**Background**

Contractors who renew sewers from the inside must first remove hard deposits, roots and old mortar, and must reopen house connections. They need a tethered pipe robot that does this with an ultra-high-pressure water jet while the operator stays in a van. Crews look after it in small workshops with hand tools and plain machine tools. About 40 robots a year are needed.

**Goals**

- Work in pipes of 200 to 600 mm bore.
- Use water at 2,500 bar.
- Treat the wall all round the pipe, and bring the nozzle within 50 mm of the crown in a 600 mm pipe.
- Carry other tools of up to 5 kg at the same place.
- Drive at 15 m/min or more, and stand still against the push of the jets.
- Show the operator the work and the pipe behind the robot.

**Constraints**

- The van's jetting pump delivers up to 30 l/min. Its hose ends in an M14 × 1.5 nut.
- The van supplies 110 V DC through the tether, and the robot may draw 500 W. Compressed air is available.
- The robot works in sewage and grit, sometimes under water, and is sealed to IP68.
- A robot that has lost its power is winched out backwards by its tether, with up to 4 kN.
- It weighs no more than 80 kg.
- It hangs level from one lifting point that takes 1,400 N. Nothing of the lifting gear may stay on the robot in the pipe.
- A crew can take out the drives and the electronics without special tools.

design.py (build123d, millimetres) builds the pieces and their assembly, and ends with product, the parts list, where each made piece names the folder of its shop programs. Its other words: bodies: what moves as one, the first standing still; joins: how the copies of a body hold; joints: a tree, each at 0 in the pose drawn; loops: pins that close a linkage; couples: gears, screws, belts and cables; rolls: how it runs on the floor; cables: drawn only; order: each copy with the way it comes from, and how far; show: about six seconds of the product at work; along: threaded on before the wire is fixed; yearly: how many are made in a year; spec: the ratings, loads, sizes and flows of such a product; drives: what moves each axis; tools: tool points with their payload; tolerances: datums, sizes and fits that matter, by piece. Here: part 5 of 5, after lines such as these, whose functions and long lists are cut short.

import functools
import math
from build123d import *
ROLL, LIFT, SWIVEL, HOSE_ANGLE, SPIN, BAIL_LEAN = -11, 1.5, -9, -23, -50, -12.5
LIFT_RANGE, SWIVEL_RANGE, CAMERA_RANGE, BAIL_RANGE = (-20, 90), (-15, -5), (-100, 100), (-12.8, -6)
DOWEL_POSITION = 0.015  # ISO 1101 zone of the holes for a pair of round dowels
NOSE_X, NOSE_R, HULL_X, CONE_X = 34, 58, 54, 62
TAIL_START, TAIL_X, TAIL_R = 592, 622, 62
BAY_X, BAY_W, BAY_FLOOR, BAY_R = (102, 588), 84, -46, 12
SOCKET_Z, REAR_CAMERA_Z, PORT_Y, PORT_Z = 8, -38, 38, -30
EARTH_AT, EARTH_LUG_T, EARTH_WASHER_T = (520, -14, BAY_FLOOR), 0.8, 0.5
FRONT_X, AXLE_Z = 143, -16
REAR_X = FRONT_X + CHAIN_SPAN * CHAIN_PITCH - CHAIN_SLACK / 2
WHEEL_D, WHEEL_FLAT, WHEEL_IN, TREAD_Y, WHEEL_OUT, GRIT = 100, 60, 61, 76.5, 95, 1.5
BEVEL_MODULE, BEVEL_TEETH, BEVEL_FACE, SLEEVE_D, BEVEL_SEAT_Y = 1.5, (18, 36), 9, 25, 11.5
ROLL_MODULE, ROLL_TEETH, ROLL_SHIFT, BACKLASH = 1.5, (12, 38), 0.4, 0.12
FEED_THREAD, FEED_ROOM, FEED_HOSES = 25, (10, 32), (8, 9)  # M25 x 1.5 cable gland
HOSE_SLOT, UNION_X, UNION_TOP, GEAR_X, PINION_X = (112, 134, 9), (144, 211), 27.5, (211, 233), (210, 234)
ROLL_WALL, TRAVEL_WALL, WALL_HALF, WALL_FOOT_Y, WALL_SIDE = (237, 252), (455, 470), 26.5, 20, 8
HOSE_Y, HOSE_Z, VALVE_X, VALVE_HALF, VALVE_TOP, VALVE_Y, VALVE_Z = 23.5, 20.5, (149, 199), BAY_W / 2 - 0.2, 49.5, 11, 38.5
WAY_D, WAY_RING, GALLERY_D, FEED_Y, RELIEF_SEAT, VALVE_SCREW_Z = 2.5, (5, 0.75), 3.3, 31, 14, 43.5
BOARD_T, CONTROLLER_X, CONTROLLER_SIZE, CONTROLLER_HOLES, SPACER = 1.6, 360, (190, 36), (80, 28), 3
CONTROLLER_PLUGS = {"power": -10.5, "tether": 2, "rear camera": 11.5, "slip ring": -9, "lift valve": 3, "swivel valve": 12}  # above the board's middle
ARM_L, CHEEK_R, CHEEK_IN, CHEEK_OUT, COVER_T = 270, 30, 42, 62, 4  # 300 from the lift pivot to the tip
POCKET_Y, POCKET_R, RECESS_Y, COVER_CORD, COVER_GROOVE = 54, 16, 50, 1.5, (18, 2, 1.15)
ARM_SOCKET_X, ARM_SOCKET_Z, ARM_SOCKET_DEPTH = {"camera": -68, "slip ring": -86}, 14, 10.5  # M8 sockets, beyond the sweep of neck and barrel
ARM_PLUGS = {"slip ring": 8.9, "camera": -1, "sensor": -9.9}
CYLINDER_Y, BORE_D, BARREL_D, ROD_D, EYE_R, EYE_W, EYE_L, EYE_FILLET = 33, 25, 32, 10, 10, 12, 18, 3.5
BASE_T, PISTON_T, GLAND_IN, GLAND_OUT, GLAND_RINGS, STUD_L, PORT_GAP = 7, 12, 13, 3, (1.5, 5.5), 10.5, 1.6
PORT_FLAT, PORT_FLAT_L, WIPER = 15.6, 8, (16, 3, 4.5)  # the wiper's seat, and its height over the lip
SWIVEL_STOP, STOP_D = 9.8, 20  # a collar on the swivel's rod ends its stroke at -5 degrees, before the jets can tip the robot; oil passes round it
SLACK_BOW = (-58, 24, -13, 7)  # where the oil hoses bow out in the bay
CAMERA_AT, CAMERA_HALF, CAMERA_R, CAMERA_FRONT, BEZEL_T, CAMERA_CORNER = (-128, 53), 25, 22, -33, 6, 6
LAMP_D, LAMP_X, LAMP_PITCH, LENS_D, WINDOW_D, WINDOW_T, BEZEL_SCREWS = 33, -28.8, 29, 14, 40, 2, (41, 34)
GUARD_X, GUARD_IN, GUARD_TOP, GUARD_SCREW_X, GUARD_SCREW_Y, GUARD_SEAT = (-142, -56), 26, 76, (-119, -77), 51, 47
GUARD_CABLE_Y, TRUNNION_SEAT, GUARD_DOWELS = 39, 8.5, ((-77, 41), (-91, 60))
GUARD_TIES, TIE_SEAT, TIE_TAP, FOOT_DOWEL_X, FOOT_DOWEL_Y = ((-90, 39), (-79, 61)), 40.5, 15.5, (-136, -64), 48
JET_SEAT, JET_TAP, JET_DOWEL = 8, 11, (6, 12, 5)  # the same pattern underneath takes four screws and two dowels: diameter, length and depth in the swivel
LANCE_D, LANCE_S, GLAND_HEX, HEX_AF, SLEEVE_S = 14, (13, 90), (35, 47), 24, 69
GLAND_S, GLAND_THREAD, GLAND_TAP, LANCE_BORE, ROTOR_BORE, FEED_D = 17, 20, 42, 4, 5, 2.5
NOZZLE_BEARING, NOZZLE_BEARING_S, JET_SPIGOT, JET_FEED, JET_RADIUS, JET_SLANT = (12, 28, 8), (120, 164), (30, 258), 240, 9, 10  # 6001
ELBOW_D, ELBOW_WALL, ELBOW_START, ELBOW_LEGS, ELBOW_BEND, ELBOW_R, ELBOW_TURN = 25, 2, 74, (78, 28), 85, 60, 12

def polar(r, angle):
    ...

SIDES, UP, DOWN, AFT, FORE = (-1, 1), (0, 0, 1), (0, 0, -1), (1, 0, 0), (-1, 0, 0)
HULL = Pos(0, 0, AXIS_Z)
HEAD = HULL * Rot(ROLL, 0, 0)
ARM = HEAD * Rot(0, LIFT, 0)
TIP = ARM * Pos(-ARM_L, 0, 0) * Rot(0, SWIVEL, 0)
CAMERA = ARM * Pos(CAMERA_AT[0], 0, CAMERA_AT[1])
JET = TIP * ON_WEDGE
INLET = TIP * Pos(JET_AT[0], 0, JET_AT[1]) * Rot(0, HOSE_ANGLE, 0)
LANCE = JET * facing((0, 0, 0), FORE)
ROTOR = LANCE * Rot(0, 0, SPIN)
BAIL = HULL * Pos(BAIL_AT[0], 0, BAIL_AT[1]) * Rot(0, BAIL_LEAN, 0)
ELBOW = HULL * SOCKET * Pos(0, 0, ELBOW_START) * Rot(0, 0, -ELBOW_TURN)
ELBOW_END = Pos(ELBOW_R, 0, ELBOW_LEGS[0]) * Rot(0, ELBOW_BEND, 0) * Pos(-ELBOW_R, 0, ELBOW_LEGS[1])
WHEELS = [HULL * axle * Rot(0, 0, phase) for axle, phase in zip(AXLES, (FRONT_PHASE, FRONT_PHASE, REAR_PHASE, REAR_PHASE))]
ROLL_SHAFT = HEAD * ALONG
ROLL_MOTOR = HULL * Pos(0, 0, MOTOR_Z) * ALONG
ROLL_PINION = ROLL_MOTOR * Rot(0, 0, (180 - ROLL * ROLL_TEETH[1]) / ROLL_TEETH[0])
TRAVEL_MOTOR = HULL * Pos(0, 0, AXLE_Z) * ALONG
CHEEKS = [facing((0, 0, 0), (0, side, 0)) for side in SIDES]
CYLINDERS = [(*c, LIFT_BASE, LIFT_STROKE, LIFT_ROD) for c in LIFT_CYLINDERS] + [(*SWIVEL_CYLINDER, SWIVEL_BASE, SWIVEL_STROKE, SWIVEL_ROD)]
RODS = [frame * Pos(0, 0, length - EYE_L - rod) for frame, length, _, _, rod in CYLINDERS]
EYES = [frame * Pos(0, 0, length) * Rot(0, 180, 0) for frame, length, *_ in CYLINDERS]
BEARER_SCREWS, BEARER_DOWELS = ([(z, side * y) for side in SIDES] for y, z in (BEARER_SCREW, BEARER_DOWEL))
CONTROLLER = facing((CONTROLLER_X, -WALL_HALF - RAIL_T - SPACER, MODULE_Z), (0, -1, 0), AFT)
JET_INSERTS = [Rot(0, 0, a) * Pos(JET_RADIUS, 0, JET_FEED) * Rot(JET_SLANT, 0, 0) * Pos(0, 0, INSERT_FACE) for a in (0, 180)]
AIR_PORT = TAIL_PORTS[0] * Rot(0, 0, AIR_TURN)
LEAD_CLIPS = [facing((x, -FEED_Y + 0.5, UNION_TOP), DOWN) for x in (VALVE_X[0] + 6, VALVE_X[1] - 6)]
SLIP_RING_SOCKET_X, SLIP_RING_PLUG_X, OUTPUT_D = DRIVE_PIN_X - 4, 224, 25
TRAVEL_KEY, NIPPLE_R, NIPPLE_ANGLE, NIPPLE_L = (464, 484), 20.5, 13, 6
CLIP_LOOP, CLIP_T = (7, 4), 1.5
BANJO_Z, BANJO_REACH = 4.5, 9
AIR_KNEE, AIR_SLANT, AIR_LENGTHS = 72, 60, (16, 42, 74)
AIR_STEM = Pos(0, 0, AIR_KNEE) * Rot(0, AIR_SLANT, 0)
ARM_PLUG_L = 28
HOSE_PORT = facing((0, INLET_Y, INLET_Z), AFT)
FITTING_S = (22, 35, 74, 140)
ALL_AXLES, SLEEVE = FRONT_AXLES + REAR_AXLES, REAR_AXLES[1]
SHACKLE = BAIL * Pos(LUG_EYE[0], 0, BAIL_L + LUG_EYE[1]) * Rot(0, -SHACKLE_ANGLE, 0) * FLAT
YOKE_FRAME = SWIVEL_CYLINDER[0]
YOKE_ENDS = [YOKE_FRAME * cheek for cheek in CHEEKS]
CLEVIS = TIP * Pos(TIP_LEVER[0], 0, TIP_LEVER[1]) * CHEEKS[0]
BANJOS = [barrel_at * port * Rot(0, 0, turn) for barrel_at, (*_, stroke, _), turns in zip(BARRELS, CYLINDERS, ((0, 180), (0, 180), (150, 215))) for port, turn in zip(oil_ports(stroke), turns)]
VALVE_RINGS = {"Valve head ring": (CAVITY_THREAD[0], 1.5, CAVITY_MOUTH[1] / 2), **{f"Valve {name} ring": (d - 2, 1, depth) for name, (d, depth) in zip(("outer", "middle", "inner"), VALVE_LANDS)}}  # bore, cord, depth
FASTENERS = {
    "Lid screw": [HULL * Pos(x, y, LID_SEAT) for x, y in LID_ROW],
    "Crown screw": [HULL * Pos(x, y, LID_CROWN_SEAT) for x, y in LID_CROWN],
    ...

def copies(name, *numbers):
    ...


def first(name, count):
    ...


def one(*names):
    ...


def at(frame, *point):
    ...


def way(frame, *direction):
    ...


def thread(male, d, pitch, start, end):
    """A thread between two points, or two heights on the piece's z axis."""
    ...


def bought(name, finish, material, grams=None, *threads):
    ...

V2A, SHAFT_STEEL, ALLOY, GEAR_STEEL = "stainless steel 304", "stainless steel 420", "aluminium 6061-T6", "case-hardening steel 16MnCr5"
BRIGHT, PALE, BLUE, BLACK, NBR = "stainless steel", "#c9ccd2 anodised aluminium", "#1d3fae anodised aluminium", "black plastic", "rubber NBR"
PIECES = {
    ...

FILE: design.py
    "Module screw": bought("ISO4762 M3x6", BRIGHT, V2A),
    "Converter screw": bought("ISO4762 M3x8", BRIGHT, V2A),
    "Controller screw": bought("ISO4762 M3x8", BRIGHT, V2A),
    "Travel motor screw": bought("ISO4762 M5x16", BRIGHT, V2A),
    "Pump screw": bought("ISO4762 M5x50", BRIGHT, V2A),
    "Roll motor screw": bought("ISO4762 M5x16", BRIGHT, V2A),
    "Slip ring screw": bought("ISO4762 M3x8", BRIGHT, V2A),
    "Bearer screw": bought("ISO4762 M5x40", BRIGHT, V2A),
    "Union screw": bought("dog-point set screw ISO 4028 M5x12, 45H", "blackened steel", "steel", None, thread(True, 5, 0.8, -9.5, 0)),
    "Valve block screw": bought("ISO4762 M4x20", BRIGHT, V2A),
    "Gallery plug": bought("ISO4026 M4x4", BRIGHT, V2A),
    "Pressure plug": bought("ISO4026 M5x5", BRIGHT, V2A),
    "Neck screw": bought("ISO4762 M8x20", BRIGHT, V2A),
    "Cover screw": bought("ISO10642 M4x10", BRIGHT, V2A),
    "Boss screw": bought("ISO10642 M3x10", BRIGHT, V2A),
    "Crossbar screw": bought("ISO4762 M6x16", BRIGHT, V2A),
    "Sensor screw": bought("ISO4762 M2.5x8", BRIGHT, V2A),
    "Arm board screw": bought("ISO4762 M2.5x6", BRIGHT, V2A),
    "Guard screw": bought("ISO4762 M5x25", BRIGHT, V2A),
    "Guard tie": bought("ISO4762 M6x80", BRIGHT, V2A),
    "Stop bar screw": bought("ISO4762 M6x16", BRIGHT, V2A),
    "Bezel screw": bought("ISO4762 M2.5x8", BRIGHT, V2A),
    "Lamp screw": bought("ISO4762 M2x6", BRIGHT, V2A),
    "Camera motor screw": bought("ISO4026 M4x12", BRIGHT, V2A),
    "Bracket screw": bought("ISO10642 M5x16", BRIGHT, V2A),
    "Swivel screw": bought("ISO4762 M6x16", BRIGHT, V2A),
    "Jet cap screw": bought("ISO4026 M6x6", BRIGHT, V2A),
    "Cone screw": bought("dog-point set screw ISO 4028 M6x16, self-locking", BRIGHT, V2A, None, thread(True, 6, 1, -13, 0)),
}


def wheel_set(k):
    """What turns with the k-th wheel."""
    return [*copies("Wheel", k), *copies("Tread", k), *copies("Wheel screw", 3 * k - 2, 3 * k - 1, 3 * k), *copies("Sprocket", k), *copies("Sprocket screw", k),
            *copies("Axle circlip", k), *copies("Axle bearing inner ring", 2 * k - 1, 2 * k), *axle_and_key(k)]


def axle_and_key(k):
    return [f"{'Front' if k < 3 else 'Rear'} {name}-{2 - k % 2}" for name in ("axle", "key")]


CYLINDER_NAMES = ("near lift", "far lift", "swivel")
BARREL_COPIES, ROD_COPIES = [*first("Lift cylinder", 2), "Swivel cylinder-1"], [*first("Lift piston", 2), "Swivel piston-1"]
BARREL_ANCHORS = [["Eye bush-4"], ["Eye bush-5"], [*one("Yoke", "Yoke dowel", "Yoke nut"), *first("Yoke pin", 2)]]
every = lambda *names: [copy for name in names for copy in first(name, len(FASTENERS[name]))]

BODIES = {
    "hull": ["Lower body-1"],
    "near front wheel": wheel_set(1),
    "far front wheel": wheel_set(2),
    "rear wheels": wheel_set(3) + wheel_set(4) + one("Axle sleeve", "Bevel key", "Bevel wheel", "Bevel shim", "Sleeve spring"),
    "travel pinion": one("Travel motor shaft", "Bevel pinion", "Travel key"),
    "roll pinion": one("Roll motor shaft", "Pinion key", "Roll pinion"),
    "head": one("Roll shaft", "Locknut", "Roll key", "Roll gear", "Roll circlip", "Union rotor", "Slip ring rotor", "Slip ring plug", "Neck", "Neck dowel", "Feed gland", "Sensor magnet")
    + [copy for name in ("Roll bearing inner ring", "Pivot pin", "Thrust washer", "Lever pin", "Lever clip") for copy in first(name, 2)] + every("Neck screw", "Union screw") + copies("Hose nipple", 3, 4, 5, 6),
    "arm": one("Near cheek", "Far cheek", "Crossbar", "Arm board", "Near guard", "Far guard", "Guard bridge", "Stop bar", "Slip clutch", "Camera motor shaft", "Camera elbow", "Camera gland", "Cover seal")
    + first("Pivot bush", 4) + first("Guard dowel", 4) + first("Foot dowel", 4)
    + [copy for name in ("Arm plug", "Cheek cover", "Crossbar seal", "Crossbar boss", "Angle sensor", "Board washer", "Yoke bush", "Trunnion bush", "Camera elbow O-ring") for copy in first(name, 2)]
    + every("Cover screw", "Boss screw", "Crossbar screw", "Sensor screw", "Arm board screw", "Guard screw", "Guard tie", "Stop bar screw", "Arm socket"),
    **{f"{name} barrel": [BARREL_COPIES[k], *BARREL_ANCHORS[k], f"Cylinder gland-{k + 1}", f"Gland O-ring-{k + 1}", f"Rod seal-{k + 1}", f"Rod wiper-{k + 1}", *copies("Banjo", 2 * k + 1, 2 * k + 2)] for k, name in enumerate(CYLINDER_NAMES)},
    **{f"{name} rod": [ROD_COPIES[k], f"Piston seal-{k + 1}", f"Rod eye-{k + 1}", f"Eye bush-{k + 1}"] for k, name in enumerate(CYLINDER_NAMES)},
    "camera": one("Camera housing", "Camera motor", "Lamp board", "Camera module", "Window O-ring", "Window", "Window gasket", "Camera bezel", "Camera shaft seal")
    + first("Side light", 2) + every("Bezel screw", "Lamp screw", "Camera motor screw"),
    "tool": one("Tip block", "Clevis pin", "Clevis clip", "Tool bracket", "Swivel body", "Gland nut", "Lance", "Inlet sleeve", "Nozzle seal", "Nozzle housing", "Brake sleeve")
    + copies("Pivot pin", 3, 4) + copies("Thrust washer", 3, 4) + one("Swivel dowel", "Swivel diamond pin") + ["Sensor magnet-2"] + one("Nozzle bearing outer ring", "Thrust bearing outer ring") + every("Bracket screw", "Swivel screw"),
    "hose inlet": one("Swivel spindle", "Swivel inlet", "Hose fitting"),
    "jet head": one("Nozzle shaft", "Brake magnet", "Coupling", "Jet head", "Jet cap", "Nozzle bearing inner ring", "Thrust bearing inner ring") + every("Jet insert", "Jet plug", "Jet cap screw"),
    "bail": first("Bail strap", 2) + one("Bail bar", "Bail lug"),
    "shackle": one("Shackle", "Shackle pin"),
    "kink guard": one("Guard sleeve", "Tether elbow", "Elbow tip", "Tether grommet"),
}

SIDE_NAMES = ("Near", "Far")
JOINS = [
    *[[f"Tread-{k}", f"Wheel-{k}", "braze"] for k in range(1, 5)],
    *[[f"{name}-{k}", f"Axle housing-{(k + 1) // 2}", "press"] for name in ("Axle seal", "Axle bearing outer ring") for k in range(1, 9)],
    *[[f"Axle bearing inner ring-{k}", axle_and_key((k + 1) // 2)[0], "press"] for k in range(1, 9)],
    *[[f"{name}-{k}", seat, "press"] for name, seat in (("Roll seal", "Nose-1"), ("Roll bearing outer ring", "Nose-1"), ("Roll bearing inner ring", "Roll shaft-1"), ("Lever pin", "Neck-1")) for k in (1, 2)],
    *[[f"Pivot pin-{k}", "Neck-1" if k < 3 else "Tip block-1", "press"] for k in range(1, 5)],
    *[[f"Pivot bush-{k}", f"{SIDE_NAMES[(k + 1) % 2]} cheek-1", "press"] for k in range(1, 5)],
    *[[f"Yoke bush-{k}", f"{side} cheek-1", "press"] for k, side in enumerate(SIDE_NAMES, 1)],
    *[[f"Eye bush-{k}", seat, "press"] for k, seat in enumerate(first("Rod eye", 3) + BARREL_COPIES[:2], 1)],
    *[[pin, "Tool bracket-1", "press"] for pin in one("Swivel dowel", "Swivel diamond pin")],
    *[[f"Guard dowel-{k}", "Guard bridge-1", "press"] for k in range(1, 5)],
    *[[f"Foot dowel-{k}", f"{SIDE_NAMES[k > 2]} cheek-1", "press"] for k in range(1, 5)],
    *[[f"Bulkhead {pin}-{k}", wall, "press"] for pin in ("dowel", "diamond pin") for k, wall in enumerate(one("Roll bulkhead", "Travel bulkhead"), 1)],
    *[[f"Bearer dowel-{k}", "Pinion bearer-1", "press"] for k in (1, 2)],
    *[[f"Shoe pin-{k}", "Lower body-1", "press"] for k in range(1, 5)],
    *[[f"Rod wiper-{k}", f"Cylinder gland-{k}", "press"] for k in (1, 2, 3)],
    *[[f"Yoke pin-{k}", "Yoke-1", "glue"] for k in (1, 2)],  # retaining compound
    *[[copy, "Valve block-1", "glue"] for copy in every("Gallery plug", "Pressure plug")],  # thread sealant
    *[[f"Sensor magnet-{k}", f"Pivot pin-{2 * k}", "glue"] for k in (1, 2)],
    *[[f"Side light-{k}", "Camera housing-1", "glue"] for k in (1, 2)],
    *[[copy, "Bail bar-1", "weld"] for copy in (*first("Bail strap", 2), "Bail lug-1")],
    *[[f"{a}-1", f"{b}-1", how] for a, b, how in (
        ("Bevel pinion", "Travel motor shaft", "glue"), ("Bearer bush", "Pinion bearer", "press"), ("Roll bush", "Roll bulkhead", "press"), ("Neck dowel", "Roll shaft", "press"),
        ("Nozzle bearing inner ring", "Nozzle shaft", "press"), ("Thrust bearing inner ring", "Nozzle shaft", "press"),
        ("Pinion bearing", "Travel bulkhead", "press"), ("Roll pinion bearing", "Roll bulkhead", "press"), ("Yoke dowel", "Swivel cylinder", "press"),
        ("Trunnion bush", "Near guard", "press"), ("Camera shaft seal", "Camera housing", "press"),
        ("Slip clutch", "Near guard", "glue"), ("Camera motor shaft", "Slip clutch", "press"), ("Camera module", "Lamp board", "glue"), ("Brake sleeve", "Nozzle housing", "press"),
        ("Brake magnet", "Nozzle shaft", "glue"), ("Tether elbow", "Guard sleeve", "press"), ("Elbow tip", "Tether elbow", "press"), ("Tether grommet", "Elbow tip", "press"))],
    ["Air ferrule-1", "Air coupling-1", "press"],  # the coupling's own latch holds the stem
]


def hinge(name, on, moves, frame, axis=(0, 1, 0), **more):
    return {"name": name, "type": "hinge", "on": on, "moves": moves, "at": at(frame), "axis": way(frame, *axis), **more}


def from_pose(limits, pose):
    return [limit - pose for limit in limits]

JOINTS = [
    hinge("travel", "hull", "rear wheels", HULL * Pos(REAR_X, 0, AXLE_Z)),
    *[hinge(f"{side} front wheel", "hull", f"{side} front wheel", HULL * Pos(FRONT_X, k * WHEEL_FLAT, AXLE_Z)) for side, k in zip(("near", "far"), SIDES)],
    hinge("travel pinion", "hull", "travel pinion", TRAVEL_MOTOR * Pos(0, 0, TRAVEL_WALL[0]), UP),
    hinge("head roll", "hull", "head", HULL * Pos(NOSE_X, 0, 0), AFT),  # endless; with the jet hose on, the controller keeps it within 200 degrees each way
    hinge("roll pinion", "hull", "roll pinion", ROLL_MOTOR * Pos(0, 0, ROLL_WALL[1]), UP),
    # Oil shut in behind the valves holds lift and swivel, not friction between barrel and piston
    hinge("lift", "head", "arm", ARM, range=from_pose(LIFT_RANGE, LIFT), holds_by=[BARREL_COPIES[0], ROD_COPIES[0]]),
    # At 15 degrees of swivel the jets would tip the robot with up to 74 Nm against 71 of weight, or 56 in water. The collar on the rod ends the swivel at -5, where they tip with 43 Nm.
    hinge("tool swivel", "arm", "tool", TIP, range=from_pose(SWIVEL_RANGE, SWIVEL), holds_by=[BARREL_COPIES[2], ROD_COPIES[2]]),
    hinge("camera", "arm", "camera", CAMERA, range=list(CAMERA_RANGE)),
    *[hinge(f"{name} barrel", on, f"{name} barrel", frame) for name, on, (frame, *_) in zip(CYLINDER_NAMES, ("head", "head", "arm"), CYLINDERS)],
    *[{"name": f"{name} cylinder", "type": "slide", "on": f"{name} barrel", "moves": f"{name} rod", "at": at(place), "axis": way(place),
       "range": from_pose((BASE_T, BASE_T + stroke - stop), length - EYE_L - rod - base)} for name, place, (_, length, base, stroke, rod), stop in zip(CYLINDER_NAMES, RODS, CYLINDERS, (0, 0, SWIVEL_STOP))],
    hinge("hose swivel", "tool", "hose inlet", INLET, slack=True),
    hinge("jet spin", "tool", "jet head", LANCE * Pos(0, 0, NOZZLE_BEARING_S[1]), UP, holds_by="load"),
    # The hoist holds the bail up; let go, it leans on the front of its recess. It is unhooked before the robot drives into the pipe.
    hinge("bail", "hull", "bail", BAIL, range=from_pose(BAIL_RANGE, BAIL_LEAN), holds_by="posed"),
    hinge("shackle", "bail", "shackle", SHACKLE, UP, slack=True),
    hinge("kink guard", "hull", "kink guard", ELBOW, UP, slack=True),
]


def put(names, source=None, travel=None, **more):
    """A step; source is a direction, or a place along whose z the pieces come."""
    names = [names] if isinstance(names, str) else names
    return {"put": names, **({"from": way(source) if isinstance(source, Location) else list(source), "travel": travel} if source else {}), **more}


def fasten(name, *numbers, travel=30):
    """Screws go in along their own axes, those of one direction in one step."""
    steps = {}
    for k in numbers or range(1, len(FASTENERS[name]) + 1):
        steps.setdefault(tuple(way(FASTENERS[name][k - 1])), []).append(f"{name}-{k}")
    return [put(names, direction, travel) for direction, names in steps.items()]


def group(name, *steps):
    return {"group": name, "steps": list(steps)}


def back(frame):
    return way(frame, *DOWN)


def bearing(name, k):
    return [f"{name} bearing {ring} ring-{k}" for ring in ("outer", "inner")]


def axle_unit(k):
    place, (axle, key) = ALL_AXLES[k - 1], axle_and_key(k)
    return group(f"axle unit {k}", put(f"Axle housing-{k}"), put(f"Housing O-ring-{k}", back(place), 15), put(bearing("Axle", 2 * k), place, 20), put(f"Axle seal-{2 * k - 1}", place, 15),
                 put(f"Axle seal-{2 * k}", place, 10), put(axle, place, 90), put(bearing("Axle", 2 * k - 1), back(place), 55), put(f"Axle circlip-{k}", back(place), 45), put(key, UP, 8))


def cylinder_unit(k):
    frame, n = CYLINDERS[k][0], k + 1
    return [group(f"gland {n}", put(f"Cylinder gland-{n}"), put(f"Gland O-ring-{n}", back(frame), 8), put(f"Rod seal-{n}", frame, 10), put(f"Rod wiper-{n}", frame, 5)),
            group(f"piston {n}", put(ROD_COPIES[k]), put(f"Piston seal-{n}", back(frame), 10)),
            group(f"eye {n}", put(f"Rod eye-{n}"), put(f"Eye bush-{n}", way(frame, 0, 1, 0), 15)),
            group(f"cylinder {n}", put(BARREL_COPIES[k]), put(f"@piston {n}", frame, 90), put(f"@gland {n}", frame, 110), put(f"@eye {n}", frame, 15),
                  *([put(f"Eye bush-{n + 3}", way(frame, 0, 1, 0), 15)] if k < 2 else
                    [put("Yoke dowel-1", back(frame), 6), put("Yoke-1", back(frame), 30), *fasten("Yoke nut"), *[put(f"Yoke pin-{j + 1}", end, 16) for j, end in enumerate(YOKE_ENDS)]]),
                  *fasten("Banjo", 2 * k + 1, 2 * k + 2, travel=8))]


def cheek_unit(k):
    inward = back(ARM * CHEEKS[k])
    return group(f"{SIDE_NAMES[k]} cheek unit", put(f"{SIDE_NAMES[k]} cheek-1"), put([*copies("Pivot bush", k + 1, k + 3), f"Yoke bush-{k + 1}", f"Crossbar boss-{k + 1}"], inward, 15), *fasten("Boss screw", 3 * k + 1, 3 * k + 2, 3 * k + 3),
                 put(copies("Foot dowel", 2 * k + 1, 2 * k + 2), ARM_UP, 8), *(fasten("Arm socket", travel=10) if k else []))


NEAR, FAR, ARM_UP = way(ARM, 0, -1, 0), way(ARM, 0, 1, 0), way(ARM)
BAIL_DROP, BAIL_DRAW = 13.5, 27.3
ORDER = [
    *[axle_unit(k) for k in range(1, 5)],
    *[group(f"valve {k}", put(f"Cartridge valve-{k}"), *[put(f"{name}-{k}", AFT, 40) for name in VALVE_RINGS]) for k in (1, 2)],
    *[group(f"shoe {k}", put(f"Chain shoe-{k}"), *fasten("Shoe screw", k)) for k in (1, 2)],
    group("bevel sleeve", put("Axle sleeve-1"), put("Bevel key-1", DOWN, 8), put("Bevel wheel-1", (0, 1, 0), 25), put("Bevel shim-1", (0, 1, 0), 5), put("Sleeve spring-1", (0, -1, 0), 5)),
    group("travel drive", put("Travel bulkhead-1"), put(["Bulkhead dowel-2", "Bulkhead diamond pin-2"], DOWN, 10), put(one("Travel motor", "Travel motor shaft"), FORE, 40), *fasten("Travel motor screw"), put("Bevel washer-1", AFT, 30),
          put("Travel key-1", path=[[0, 0, 2.6], [25, 0, 0]]), put("Pinion bearing-1", AFT, 20), put("Bevel pinion-1", AFT, 25)),
    group("bearer unit", put("Pinion bearer-1"), put("Bearer bush-1", FORE, 12), put(first("Bearer dowel", 2), AFT, 6)),
    group("roll drive", put("Roll bulkhead-1"), put(one("Bulkhead dowel", "Bulkhead diamond pin"), DOWN, 10), put("Roll bush-1", FORE, 15), put("Roll pinion bearing-1", FORE, 15),
          put(one("Slip ring", "Slip ring rotor"), AFT, 15), *fasten("Slip ring screw"), put("Slip ring plug-1", FORE, 20), put("Roll pinion-1", FORE, 50), put("Pinion key-1", way(ROLL_PINION, *AFT), 6),
          put(one("Roll motor", "Roll motor shaft"), AFT, 45), *fasten("Roll motor screw"), put("@bearer unit", FORE, 45), *fasten("Bearer screw", travel=45)),
    group("power pack", put("Pump-1"), put("Oil tank-1", FORE, 12), *fasten("Oil filler")),
    group("drive rail unit", put("Drive rail-1"), put(first("Motor drive", 3), (0, 1, 0), 15), *fasten("Module screw")),
    group("controller rail unit", put("Controller rail-1"), put(first("Spacer", 6), (0, -1, 0), 10), put("Controller board-1", (0, -1, 0), 10), *fasten("Controller screw")),
    group("union", put(one("Union stator", "Union rotor")), *fasten("Hose nipple", 3, 4, 5, 6)),
    group("roll unit", put("Nose-1"), put("Nose O-ring-1", AFT, 50), put(bearing("Roll", 1), FORE, 30), put(bearing("Roll", 2), AFT, 15), put("Roll seal-2", FORE, 15), put("Roll seal-1", FORE, 15),
          put("Roll shaft-1", FORE, 220), put("Locknut-1", AFT, 150), put("@union", AFT, 115), *fasten("Union screw"), put("Roll key-1", way(ROLL_SHAFT, *AFT), 10),
          put("Roll gear-1", AFT, 45), put("Roll circlip-1", AFT, 20), put(one("Neck dowel", "Feed gland"), FORE, 20)),
    group("valves", put("Valve block-1"), *fasten("Gallery plug"), *fasten("Pressure plug"), *fasten("Relief valve"), put("@valve 1", FORE, 40), put("@valve 2", FORE, 40), *fasten("Hose nipple", 1, 2),
          *fasten("Bleed valve"), put(first("Lead clip", 2), DOWN, 5), *fasten("Lead clip screw"), put(first("Port O-ring", 4), DOWN, 5)),
    group("neck unit", put("Neck-1"), put(one("Pivot pin", "Lever pin"), NEAR, 35), put(["Pivot pin-2", "Lever pin-2"], FAR, 35), put("Sensor magnet-1", FAR, 6)),
    *[step for k in range(3) for step in cylinder_unit(k)],
    *[cheek_unit(k) for k in range(2)],
    group("tip unit", put("Tip block-1"), put("Pivot pin-3", NEAR, 35), put("Pivot pin-4", FAR, 35), put("Sensor magnet-2", FAR, 6), put("Thrust washer-3", NEAR, 15), put("Thrust washer-4", FAR, 15),
          put("@cylinder 3", back(YOKE_FRAME), 40), put("Clevis pin-1", FAR, 60), put("Clevis clip-1", way(CLEVIS, *FORE), 15)),
    group("lamp unit", put("Lamp board-1"), put("Camera module-1", way(CAMERA, *AFT), 10)),
    group("camera lead", put("Camera elbow-1"), put("Camera elbow O-ring-2", NEAR, 10), put("Camera elbow O-ring-1", NEAR, 5), *fasten("Camera gland")),
    group("camera unit", put("Camera housing-1"), put(one("Camera motor", "Camera motor shaft"), FAR, 80), *fasten("Camera motor screw"), put("Camera shaft seal-1", NEAR, 15),
          put("Trunnion bush-2", FAR, 12), put("@camera lead", FAR, 15), put("@lamp unit", way(CAMERA, *FORE), 30), *fasten("Lamp screw"),
          *[put(copy, way(CAMERA, *FORE), 10) for copy in one("Window O-ring", "Window", "Window gasket", "Camera bezel")], *fasten("Bezel screw"), put("Side light-1", NEAR, 5), put("Side light-2", FAR, 5)),
    group("bridge unit", put("Guard bridge-1"), put(copies("Guard dowel", 1, 2), NEAR, 10), put(copies("Guard dowel", 3, 4), FAR, 10)),
    group("guard unit", put("Near guard-1"), put("Slip clutch-1", FAR, 20), put("Trunnion bush-1", FAR, 10), put("@bridge unit", FAR, 10), put("@camera unit", FAR, 25), put("Far guard-1", FAR, 22), *fasten("Guard tie", travel=85)),
    group("spindle", put("Nozzle shaft-1"), put("Brake magnet-1", back(LANCE), 55), put(bearing("Nozzle", 1), back(LANCE), 20), put(bearing("Thrust", 1), LANCE, 50)),
    group("sleeve unit", put("Inlet sleeve-1"), put("Nozzle seal-1", LANCE, 40)),
    group("nozzle", put("Nozzle housing-1"), put("Brake sleeve-1", back(LANCE), 50), put("@spindle", back(LANCE), 100), put("@sleeve unit", back(LANCE), 25), put("Coupling-1", LANCE, 20),
          put("Jet head-1", LANCE, 25), *fasten("Jet plug"), *fasten("Jet insert"), put("Jet cap-1", LANCE, 15), *fasten("Jet cap screw")),
    group("lance unit", put("Lance-1"), put("Gland nut-1", back(LANCE), 45)),
    group("bail unit", put("Bail bar-1"), put("Bail lug-1", (0, 1, 0), 85), put("Bail strap-1", (0, -1, 0), 12), put("Bail strap-2", (0, 1, 0), 12), put("Shackle-1", way(SHACKLE, *AFT), 25), put("Shackle pin-1", SHACKLE, 35)),
    group("elbow unit", put("Tether elbow-1"), put("Guard sleeve-1", FORE, 30), put("Elbow tip-1", ELBOW * ELBOW_END, 15), put("Tether grommet-1", ELBOW * ELBOW_END, 30)),
    *[group(f"wheel unit {k}", put(f"Wheel-{k}"), put(f"Tread-{k}", WHEELS[k - 1], 18)) for k in range(1, 5)],
    put("Lower body-1"), put("Earth lug-1", UP, 90), put("Earth lock washer-1", UP, 90), *fasten("Earth screw"),
    put(first("Shoe pin", 4), UP, 90), put("Converter-1", UP, 60), *fasten("Converter screw"), put("@travel drive", UP, 120), put("@bevel sleeve", path=[[0, 8, 0], [0, 0, 90]]),
    put(first("Sprocket", 4), UP, 90), put("@shoe 1", UP, 90), put("@shoe 2", UP, 90), put(first("Chain", 2), in_place="wound"),
    *[put(f"@axle unit {k}", place, 75) for k, place in enumerate(ALL_AXLES, 1)], *fasten("Housing screw"), *fasten("Sprocket screw"), put(first("Chain guard", 2), UP, 40), *fasten("Chain guard screw"),
    put("@roll drive", UP, 120), put(first("Bonded seal", 4), DOWN, 12), *fasten("Bulkhead screw"),
    put("@roll unit", FORE, 230), *fasten("Nose screw"), put("@valves", UP, 40), *fasten("Valve block screw"),
    put("@drive rail unit", UP, 60), put("@controller rail unit", UP, 60), *fasten("Rail screw"), put("@power pack", UP, 60), *fasten("Pump screw", travel=55),
    *fasten("Check valve", travel=35), put(one("Tether socket", "Rear camera", "Fill valve", "Air coupling"), AFT, 20),
    put("Lid seal-1", UP, 40), put("Lid-1", UP, 40), *fasten("Lid screw"), *fasten("Crown screw"), put("Service O-ring-1", UP, 15), put("Service cover-1", UP, 20), *fasten("Service screw"),
    put("@neck unit", FORE, 20), *fasten("Neck screw", travel=60), put("Thrust washer-1", NEAR, 15), put("Thrust washer-2", FAR, 15),
    put("@cylinder 2", FAR, 30), put("Crossbar-1", NEAR, 30), put("@cylinder 1", NEAR, 30), put("Lever clip-1", NEAR, 8), put("Lever clip-2", FAR, 8),
    put("@Far cheek unit", FAR, 20), put("Crossbar seal-2", FAR, 12), *fasten("Crossbar screw", 2),
    put("@tip unit", path=[[14 * v for v in NEAR], [-90 * v for v in ARM_UP]]), put("@Near cheek unit", NEAR, 20), put("Crossbar seal-1", NEAR, 12), *fasten("Crossbar screw", 1),
    put(first("Angle sensor", 2) + first("Board washer", 2), FAR, 12), put("Arm board-1", FAR, 12), *fasten("Sensor screw"), *fasten("Arm board screw"),
    put("Cheek cover-1", NEAR, 10), put("Cover seal-1", FAR, 10), put("Cheek cover-2", FAR, 10), *fasten("Cover screw"),
    put(first("Arm plug", 2), NEAR, 10), put("@guard unit", ARM_UP, 50), *fasten("Guard screw", travel=45),
    put("Stop bar-1", ARM_UP, 20), *fasten("Stop bar screw"),
    put("Tool bracket-1", way(TIP, *FORE), 20), *fasten("Bracket screw"), put(one("Swivel dowel", "Swivel diamond pin"), JET, 10),
    put(one("Swivel body", "Swivel spindle", "Swivel inlet"), path=[[(JET_DOWEL[2] + 0.3) * v for v in way(JET)], [60 * v for v in way(TIP)]]), *fasten("Swivel screw"),
    put("@lance unit", LANCE, 20), put("@nozzle", LANCE, 25), put("Hose fitting-1", INLET * HOSE_PORT, 15),
    *[put(f"@wheel unit {k}", place, 35) for k, place in enumerate(ALL_AXLES, 1)], *fasten("Wheel screw"),
    put("@bail unit", path=[[-BAIL_DROP * v for v in way(BAIL)], [BAIL_DRAW, 0, 0], [0, 0, 90]]),
    put("Tether plug-1", AFT, 20), put("Tether cone-1", AFT, 45), put("@elbow unit", AFT, 45), *fasten("Cone screw"), put("Air ferrule-1", HULL * AIR_PORT * AIR_STEM, 8),
]


def run(body, frame, *points):
    """A point may be followed by the way in which the cable passes it."""
    return [(body, Vector(at(frame, *point[:3])), Vector(way(frame, *point[3:])) if point[3:] else None) for point in points]


def bend(start, heading, toward, r, angle=90):
    """An arc that leaves start along heading."""
    ahead, aside = Vector(heading), Vector(toward).normalized()
    return [(*(Vector(start) + ahead * r * s + aside * r * (1 - c)), *(ahead * c + aside * s)) for c, s in (polar(1, a) for a in range(0, angle + 1, 30))]


def cable(d, finish, *runs):
    """A smooth line through the points of its runs."""
    marks = [mark for part in runs for mark in part]
    legs = [(b[1] - a[1]).normalized() for a, b in zip(marks, marks[1:])]
    headings = [(before + after).normalized() if mark[2] is None else mark[2] for mark, before, after in zip(marks, legs[:1] + legs, legs + legs[-1:])]
    return {"d": d, "finish": finish, "through": [[body, [round(v, 2) for v in point], [round(v, 3) for v in heading]] for (body, point, _), heading in zip(marks, headings)]}


def lead(d, *points):
    return cable(d, "black rubber", run("hull", HULL, *points))


def plug(name):
    """The mouth of one of the controller's sockets."""
    end = CONTROLLER_SIZE[0] / 2 * (1 if name in ("power", "tether", "rear camera") else -1)
    return tuple((CONTROLLER * Pos(end, CONTROLLER_PLUGS[name], BOARD_T + 2.2)).position)


def clipped(rise):
    """Forward through both clips under the valve block."""
    return [(*(clip * Pos(0, CLIP_LOOP[0], CLIP_LOOP[1] - rise)).position, *FORE) for clip in LEAD_CLIPS[::-1]]


def oil_line(side, level, *runs):
    """From the union's rotor through the roll shaft and the neck's mouth."""
    y, z = polar(NIPPLE_R, NIPPLE_ANGLE)
    slot = [(x, side * u, level * v) for x, u, v in ((UNION_X[0] - NIPPLE_L, y, z), (132, 18.5, 3.2), (125.5, 12.5, 2.3), (118, 6, 2.2), (105, 4.5, 2.2))]
    gland = [(x, side * FEED_HOSES[1] / 2, level * FEED_HOSES[0] / 2) for x in (90, 45, 32, 11, 5)]
    return cable(4, OIL_HOSE, run("head", HEAD, *slot, *gland, (-26, side * 6, 6 + level * 3)), *runs)


def slack_bow(side, level):
    x, y, z, rise = SLACK_BOW
    return run("head", HEAD, (x, side * y, z + level * rise))


def banjo_end(k, *lengths):
    return run(f"{CYLINDER_NAMES[(k - 1) // 2]} barrel", BANJOS[k - 1], *[(BANJO_REACH + length, 0, BANJO_Z) for length in lengths])


HOSE_LOOP = CYLINDER_Y - PORT_FLAT - BANJO_Z


def hose_loop(k, *angles):
    """The bow of hose from the k-th port of the near lift cylinder to that of the far one. It lies between the barrels, under the camera's sweep."""
    return run("near lift barrel", BANJOS[k - 1], *[(BANJO_REACH + x, 0, BANJO_Z + HOSE_LOOP - z) for z, x in (polar(HOSE_LOOP, angle) for angle in angles)])


def tee(k, *steps):
    """To the middle of a bow, in steps of (beyond it, beside it); the hose's tee is left undrawn"""
    return run("near lift barrel", BANJOS[k - 1], *[(BANJO_REACH + HOSE_LOOP + beyond, beside, BANJO_Z + HOSE_LOOP) for beyond, beside in (*steps, (0, 0))])


def arm_plug_end(name):
    return ARM_SOCKET_X[name], CHEEK_IN - ARM_PLUG_L, ARM_SOCKET_Z


def arm_wires(name, *points):
    """From the back of a socket, along the wire way, to the arm board."""
    return cable(2, "black rubber", run("arm", ARM, (ARM_SOCKET_X[name], CHEEK_IN + 6, ARM_SOCKET_Z), *points, (-66, WIRE_Y, ARM_PLUGS[name])))


ORANGE, OIL_HOSE, WIRE_Y = "#f08a10 plastic", "#d9d6cf plastic", POCKET_Y + 4.5
# Supply: 110 V DC 5 A from the van, by the tether and its socket to the fused converter, which gives 24 V 20 A. It lies on heat paste
#   on the solid tail: 30 W at 0.7 K/W to the wet hull. The tether's earth core ends on a screw of its own in the hull's floor.
# The stop button on the control desk cuts the 110 V and opens the jetting pump's dump valve: the water falls, the drives stop, the valves
#   close, and the roll brake falls in. The travel motor has no brake: its servo holds the jet's push with 13.5 of its 27 Nm, and a dead
#   robot rolls out on its tether, turning the unpowered motor through its gears. The dump valve opens by a spring, and is held shut only
#   while the travel drive reports to the van that it holds the wheels.
# 24 V and CAN run from the converter through the three drives (10 A each): pump 4.2 A, travel motor 8.3 A with its encoder, and roll motor
#   3.3 A with encoder and brake 0.3 A. The roll drive's current limit holds the gearhead to 44 Nm. Each motor's lead carries all its cores.
# The controller takes 24 V and CAN from the converter's socket, makes 5 V 0.5 A, and has CAN and video on the tether. It switches the four
#   valve coils (0.33 A each), reads the roll encoder, the hull's pressure, temperature, humidity and tilt (a lifting tail dumps the water),
#   feeds the rear camera (24 V 0.08 A), puts either camera on the coax, and sends 24 V 0.3 A, CAN and video through the slip ring.
#   It draws 1.1 A by a 2 A plug and a 1.5 A fuse. Each of its 1 A outlets has its own fuse: slip ring and arm 0.75 A, each valve 0.5 A,
#   rear camera and roll encoder 0.25 A. The arm board's fuse is of 0.5 A.
# The arm board makes 12 V and 5 V, reads the two angle sensors, and feeds camera motor (0.1 A), camera (0.13 A) and lamps (0.12 A).
#   Hull and camera each plug into a socket in the far cheek; the camera comes off with its elbow and lead.
# On both boards CAN passes a TVS array behind its plugs before it reaches the transceiver.
# The boards are coated. The air hose keeps the hull at 0.3 bar from a regulator in the van; behind the kink guard it is taped along the tether, which takes its pull.
CABLES = [
    cable(12, ORANGE, run("hose inlet", INLET * HOSE_PORT, (0, 0, FITTING_S[3] - 8), (0, 0, FITTING_S[3] + 10)), run("arm", ARM, (-138, 53, 119), (-79, 53, 120)),
          run("hull", HULL, (110, 55, 98), (222, 55, 92), (293, 55, 110), (360, 55, 146), (450, 55, 228))),
    cable(12, "#7f9bb8 plastic", run("kink guard", ELBOW, (0, 0, 6), (0, 0, ELBOW_LEGS[0] - 15), *[(ELBOW_R - x, 0, ELBOW_LEGS[0] + z) for x, z in (polar(ELBOW_R, ELBOW_BEND * k / 4) for k in range(5))]),
          run("kink guard", ELBOW * ELBOW_END, (0, 0, 0), (0, 0, 20), (6, 0, 95))),
    cable(12, ORANGE, run("hull", HULL * AIR_PORT * AIR_STEM, (0, 0, AIR_LENGTHS[2] - 8), (0, 0, AIR_LENGTHS[2] + 10)), run("hull", HULL, (762, -27, 72), (775, -14, 118), (778, 8, 190))),
    lead(4, (TAIL_X - 14, -5, 7), (590, -5, 7), (579, -10, 7), (571, -19, 5), (565, -25, -2)),
    cable(3, "#8fb52a plastic", run("hull", HULL, (TAIL_X - 14, 4, 4), (590, 4, 4), (565, -3, 3), (549, -10, 1), (542, -14, -12), (541, -14, -34), (EARTH_AT[0] + 13, EARTH_AT[1], BAY_FLOOR + 2.1))),
    lead(3, (TAIL_X - 14, -1, 13), (588, -2, 13), (565, -14, 13), (540, -27, 17), (500, -35, 23), (478, -36, 29), plug("tether")),
    lead(3, (TAIL_X - 13, 0, REAR_CAMERA_Z), (575, 0, REAR_CAMERA_Z), (548, 0, REAR_CAMERA_Z), (538, -3, -32), (535, -8, -15), (530, -18, 8), (515, -29, 22), (498, -35, 29), (476, -36, 37.5), plug("rear camera")),
    lead(6, (565, 25, -2), (561, 26, 7), (552, 29, 16), (535, 32, 25), (510, 35, 32), (485, 35, 33.5), (446.5, 35, 34)),
    *[lead(6, (a, 35, 34), (b, 35, 34)) for a, b in ((403.5, 376.5), (333.5, 306.5))],
    lead(6, *bend((306.5, 35, 26), AFT, (0, -7, -10), 20), (326.5, 17.7, 1.3)),
    lead(5, *bend((376.5, 35, 26), AFT, (0, -1, 0), 16.5)),
    lead(5, (446.5, 35, 26), *bend((488, 35, 26), AFT, (0, -1, 0), 17.5)),
    lead(3, (565, 20, -2), (560, 14, 6), (545, 0, 9), (525, -18, 13), (500, -30, 17), (470, -35, 19.5), plug("power")),
    lead(3, *bend(plug("slip ring"), FORE, (0, 12, -7), 10, 180), (272, -17, 9), (279, -9.5, 5)),
    lead(3, plug("swivel valve"), (252, -37, 41.5), (236, -38, 36), (218, -38.3, 28), *clipped(1.6), (140, -36.5, 26.5), (131, -31, 32), (126.5, -20.5, 37)),
    lead(3, plug("lift valve"), (252, -36.5, 32.5), (236, -38, 27), (218, -38, 23), *clipped(-1.6), (135, -37, 23), (119, -32, 29), (109.5, -21, 35.5), (107, -9, VALVE_Z), (109.5, 0, VALVE_Z), (115, 5.3, VALVE_Z)),
    *[cable(4, OIL_HOSE, run("hull", HULL, *[(x, side * y, z) for x, y, z in ((494, 17.5, 23), (484, 22.5, 21), (472, HOSE_Y, HOSE_Z), (455, HOSE_Y, HOSE_Z), (262, HOSE_Y, HOSE_Z), (246, HOSE_Y, HOSE_Z),
                                                                          (235, 26.7, 21.5), (225, 30.2, 26), (214, FEED_Y, 35.5), (VALVE_X[1] + NIPPLE_L, FEED_Y, VALVE_Z))])) for side in SIDES],
    # the four hoses bow sideways between the cylinders' stems: the lift's straighten with the arm down, the swivel's with it upright
    oil_line(-1, 1, slack_bow(-1, 1), tee(1, (-15, 0))),
    oil_line(1, 1, slack_bow(1, 1), tee(2, (47, 6), (30, 6), (16, 5.5))),
    *[cable(4, OIL_HOSE, hose_loop(k, *range(0, 181, 30))) for k in (1, 2)],
    oil_line(-1, -1, slack_bow(-1, -1), run("arm", ARM, (-100, -8, -24), (-150, -6, -15), (-175, -6, -9)), banjo_end(5, 12, 0)),
    oil_line(1, -1, slack_bow(1, -1), run("arm", ARM, (-100, 8, -24), (-150, 6, -15), (-175, 6, -9), (-195, 13, -2)), banjo_end(6, 8, 0)),
    # its loop in the bay is the slack that full lift takes
    cable(4, "black rubber", run("head", HEAD, *[(x, 0, 0) for x in (SLIP_RING_PLUG_X, 45, 32, 11, 5)], (-20, 0, 15)), run("arm", ARM, (-34, -3, 19), (-50, -15, 20), (-68, -21, 20), (-82, -13, 16), (-86, 4, 14), arm_plug_end("slip ring"))),
    arm_wires("slip ring", (-84, 51.5, 13.7), (-78, 52.7, 13.7), (-56, 52.7, 13.7), (-49, 55, 13), (-47, 58.5, 10.5), (-54, WIRE_Y, 9)),
    arm_wires("camera", (-66, 51.5, 11.5), (-60, 52.7, 10.3), (-52, 54, 10), (-46, 56, 5), (-52, WIRE_Y, -1)),
    cable(2, "black rubber", run("arm", ARM, (-7, WIRE_Y, -5.5), (-25, WIRE_Y, -9), (-66, WIRE_Y, ARM_PLUGS["sensor"]))),
    cable(2, "black rubber", run("arm", ARM, (7 - ARM_L, WIRE_Y, -5.5), (25 - ARM_L, WIRE_Y, -9), (-194, WIRE_Y, ARM_PLUGS["sensor"]))),
    cable(3, "black rubber", run("arm", ARM, *bend(arm_plug_end("camera"), (0, -1, 0), (-9, 0, 4), 10, 180), (-91, 26, 22.5), (-103, 36.5, 21.5),
                                 *bend((CAMERA_AT[0] + 10, GUARD_CABLE_Y, 21.5), FORE, UP, 10), (CAMERA_AT[0], GUARD_CABLE_Y, CAMERA_AT[1] - 5))),
    cable(1.5, "black rubber", run("arm", CAMERA, *bend((0, GUARD_CABLE_Y, -5), UP, (0, -1, 0), 5)), run("camera", CAMERA, (0, 22, 0), (-4, 13.5, 0), (-11, 11, 0))),
    cable(2, "black rubber", run("camera", CAMERA, (-4, 13.5, 0), (-7, 11, -6), (-13, 6, -9.5), (-21, 1, -9.6), (LAMP_X, 0, -9.6))),
]

# a point in each hole for a pair of round dowels
DOWEL_HOLES = {
    "Roll bulkhead": [[x, y, ROLL_WALL[0] + 2] for x, y in BEARER_DOWELS],
    "Pinion bearer": [[x, y, ROLL_WALL[0] - 2] for x, y in BEARER_DOWELS],
    **{f"{name} cheek": [[x, side * FOOT_DOWEL_Y, CHEEK_R - 2] for x in FOOT_DOWEL_X] for name, side in zip(SIDE_NAMES, SIDES)},
    **{f"{name} guard": [[x, side * FOOT_DOWEL_Y, CHEEK_R + 2] for x in FOOT_DOWEL_X] + [[x, side * (GUARD_IN + 2), z] for x, z in GUARD_DOWELS] for name, side in zip(SIDE_NAMES, SIDES)},
    "Guard bridge": [[x, side * (GUARD_IN - 2), z] for x, z in GUARD_DOWELS for side in SIDES],
}

product = {
    "name": "Sewer cutter robot with ultra-high-pressure jet lance",
    "yearly": 40,
    "pieces": PIECES,
    "bodies": BODIES,
    "joins": JOINS,
    "joints": JOINTS,
    "loops": [{"between": [f"{name} rod", on], "at": at(place), "axis": FAR} for name, on, place in zip(CYLINDER_NAMES, ("arm", "arm", "tool"), EYES)],
    "couples": [
        {"follows": "travel pinion", "drive": "travel", "ratio": BEVEL_TEETH[1] / BEVEL_TEETH[0], "between": one("Bevel pinion", "Bevel wheel")},
        {"follows": "roll pinion", "drive": "head roll", "ratio": -ROLL_TEETH[1] / ROLL_TEETH[0], "between": one("Roll pinion", "Roll gear")},
        *[{"follows": f"{side} front wheel", "drive": "travel", "between": copies("Sprocket", k, k + 2), "belt": f"Chain-{k}"} for k, side in enumerate(("near", "far"), 1)],
    ],
    "rolls": {"along": [-1, 0, 0], "wheels": [["near front wheel", "Tread-1"], ["far front wheel", "Tread-2"], ["travel", "Tread-3"], ["travel", "Tread-4"]], "driven_by": "travel"},
    "drives": [
        {"joint": "travel", "by": one("Travel motor", "Travel motor shaft"), "rated": 27, "peak": 40, "speed": 342},
        {"joint": "head roll", "by": one("Roll motor", "Roll motor shaft"), "rated": 100, "peak": 135, "speed": 30, "brake": True},
        # 80 bar on a 25 mm bore push with 3900 N and pull with 3300 N, at about 10 degrees a second. The lift has 218 Nm level, 250 at 30 degrees
        # and 136 upright; the tool swivel has 117 to 122 Nm. The brake is the closed valve
        *[{"joint": f"{name} cylinder", "by": [barrel, piston], "rated": 3900, "peak": 3900, "speed": 5, "brake": True} for name, barrel, piston in zip(CYLINDER_NAMES, BARREL_COPIES, ROD_COPIES)],
        {"joint": "camera", "by": one("Camera motor", "Camera motor shaft"), "rated": 0.3, "peak": 0.4, "speed": 30},
    ],
    "tools": [{"on": "Tip block-1", "at": at(JET), "payload_kg": 5}],
    "cables": CABLES,
    "order": ORDER,
    "tolerances": {name: {"features": [{"at": point, "position": DOWEL_POSITION} for point in points]} for name, points in DOWEL_HOLES.items()},
    "show": [
        {"light": True, "seconds": 0.5},
        {"move": {"travel": -240, "jet spin": 720, "camera": 20}, "seconds": 1.5},
        {"move": {"lift": 60, "tool swivel": 4, "camera": -25, "jet spin": 1440}, "seconds": 1.5},
        {"move": {"head roll": 45, "jet spin": 2160}, "seconds": 1.2},
        {"move": {"head roll": -24, "travel": -360, "jet spin": 3240}, "seconds": 1.5},
        {"move": {"head roll": 0, "lift": 0, "tool swivel": 0, "camera": 0, "travel": 0, "jet spin": 3600}, "seconds": 1.5},
    ],
    "spec": {
        "grams": 68000,
        "volts": 110,
        "watts": 500,
        "ip": 68,
        "loads": [{"on": "Bail bar-1", "newtons": 1400, "way": list(UP)}, {"on": "Tether plug-1", "newtons": 4000, "way": list(AFT)}, {"on": "Jet cap-1", "newtons": 280, "way": back(LANCE)},
                  *[{"in": copy, "bar": 80} for copy in BARREL_COPIES], *[{"in": copy, "bar": 2500} for copy in one("Lance", "Inlet sleeve", "Nozzle shaft", "Coupling", "Jet head")]],
        # two inserts of 0.7 pass 23 l/min and push back with 270 N; their slant turns the head with 0.4 Nm, which the magnet brakes to about 1100 rpm
        "flows": [{"of": "water", "bar": 2500, "in": at(LANCE, 0, 0, LANCE_S[0] + 2), "out": at(ROTOR * JET_INSERTS[0], 0, 0, -13), "bore": FEED_D}],
    },
}
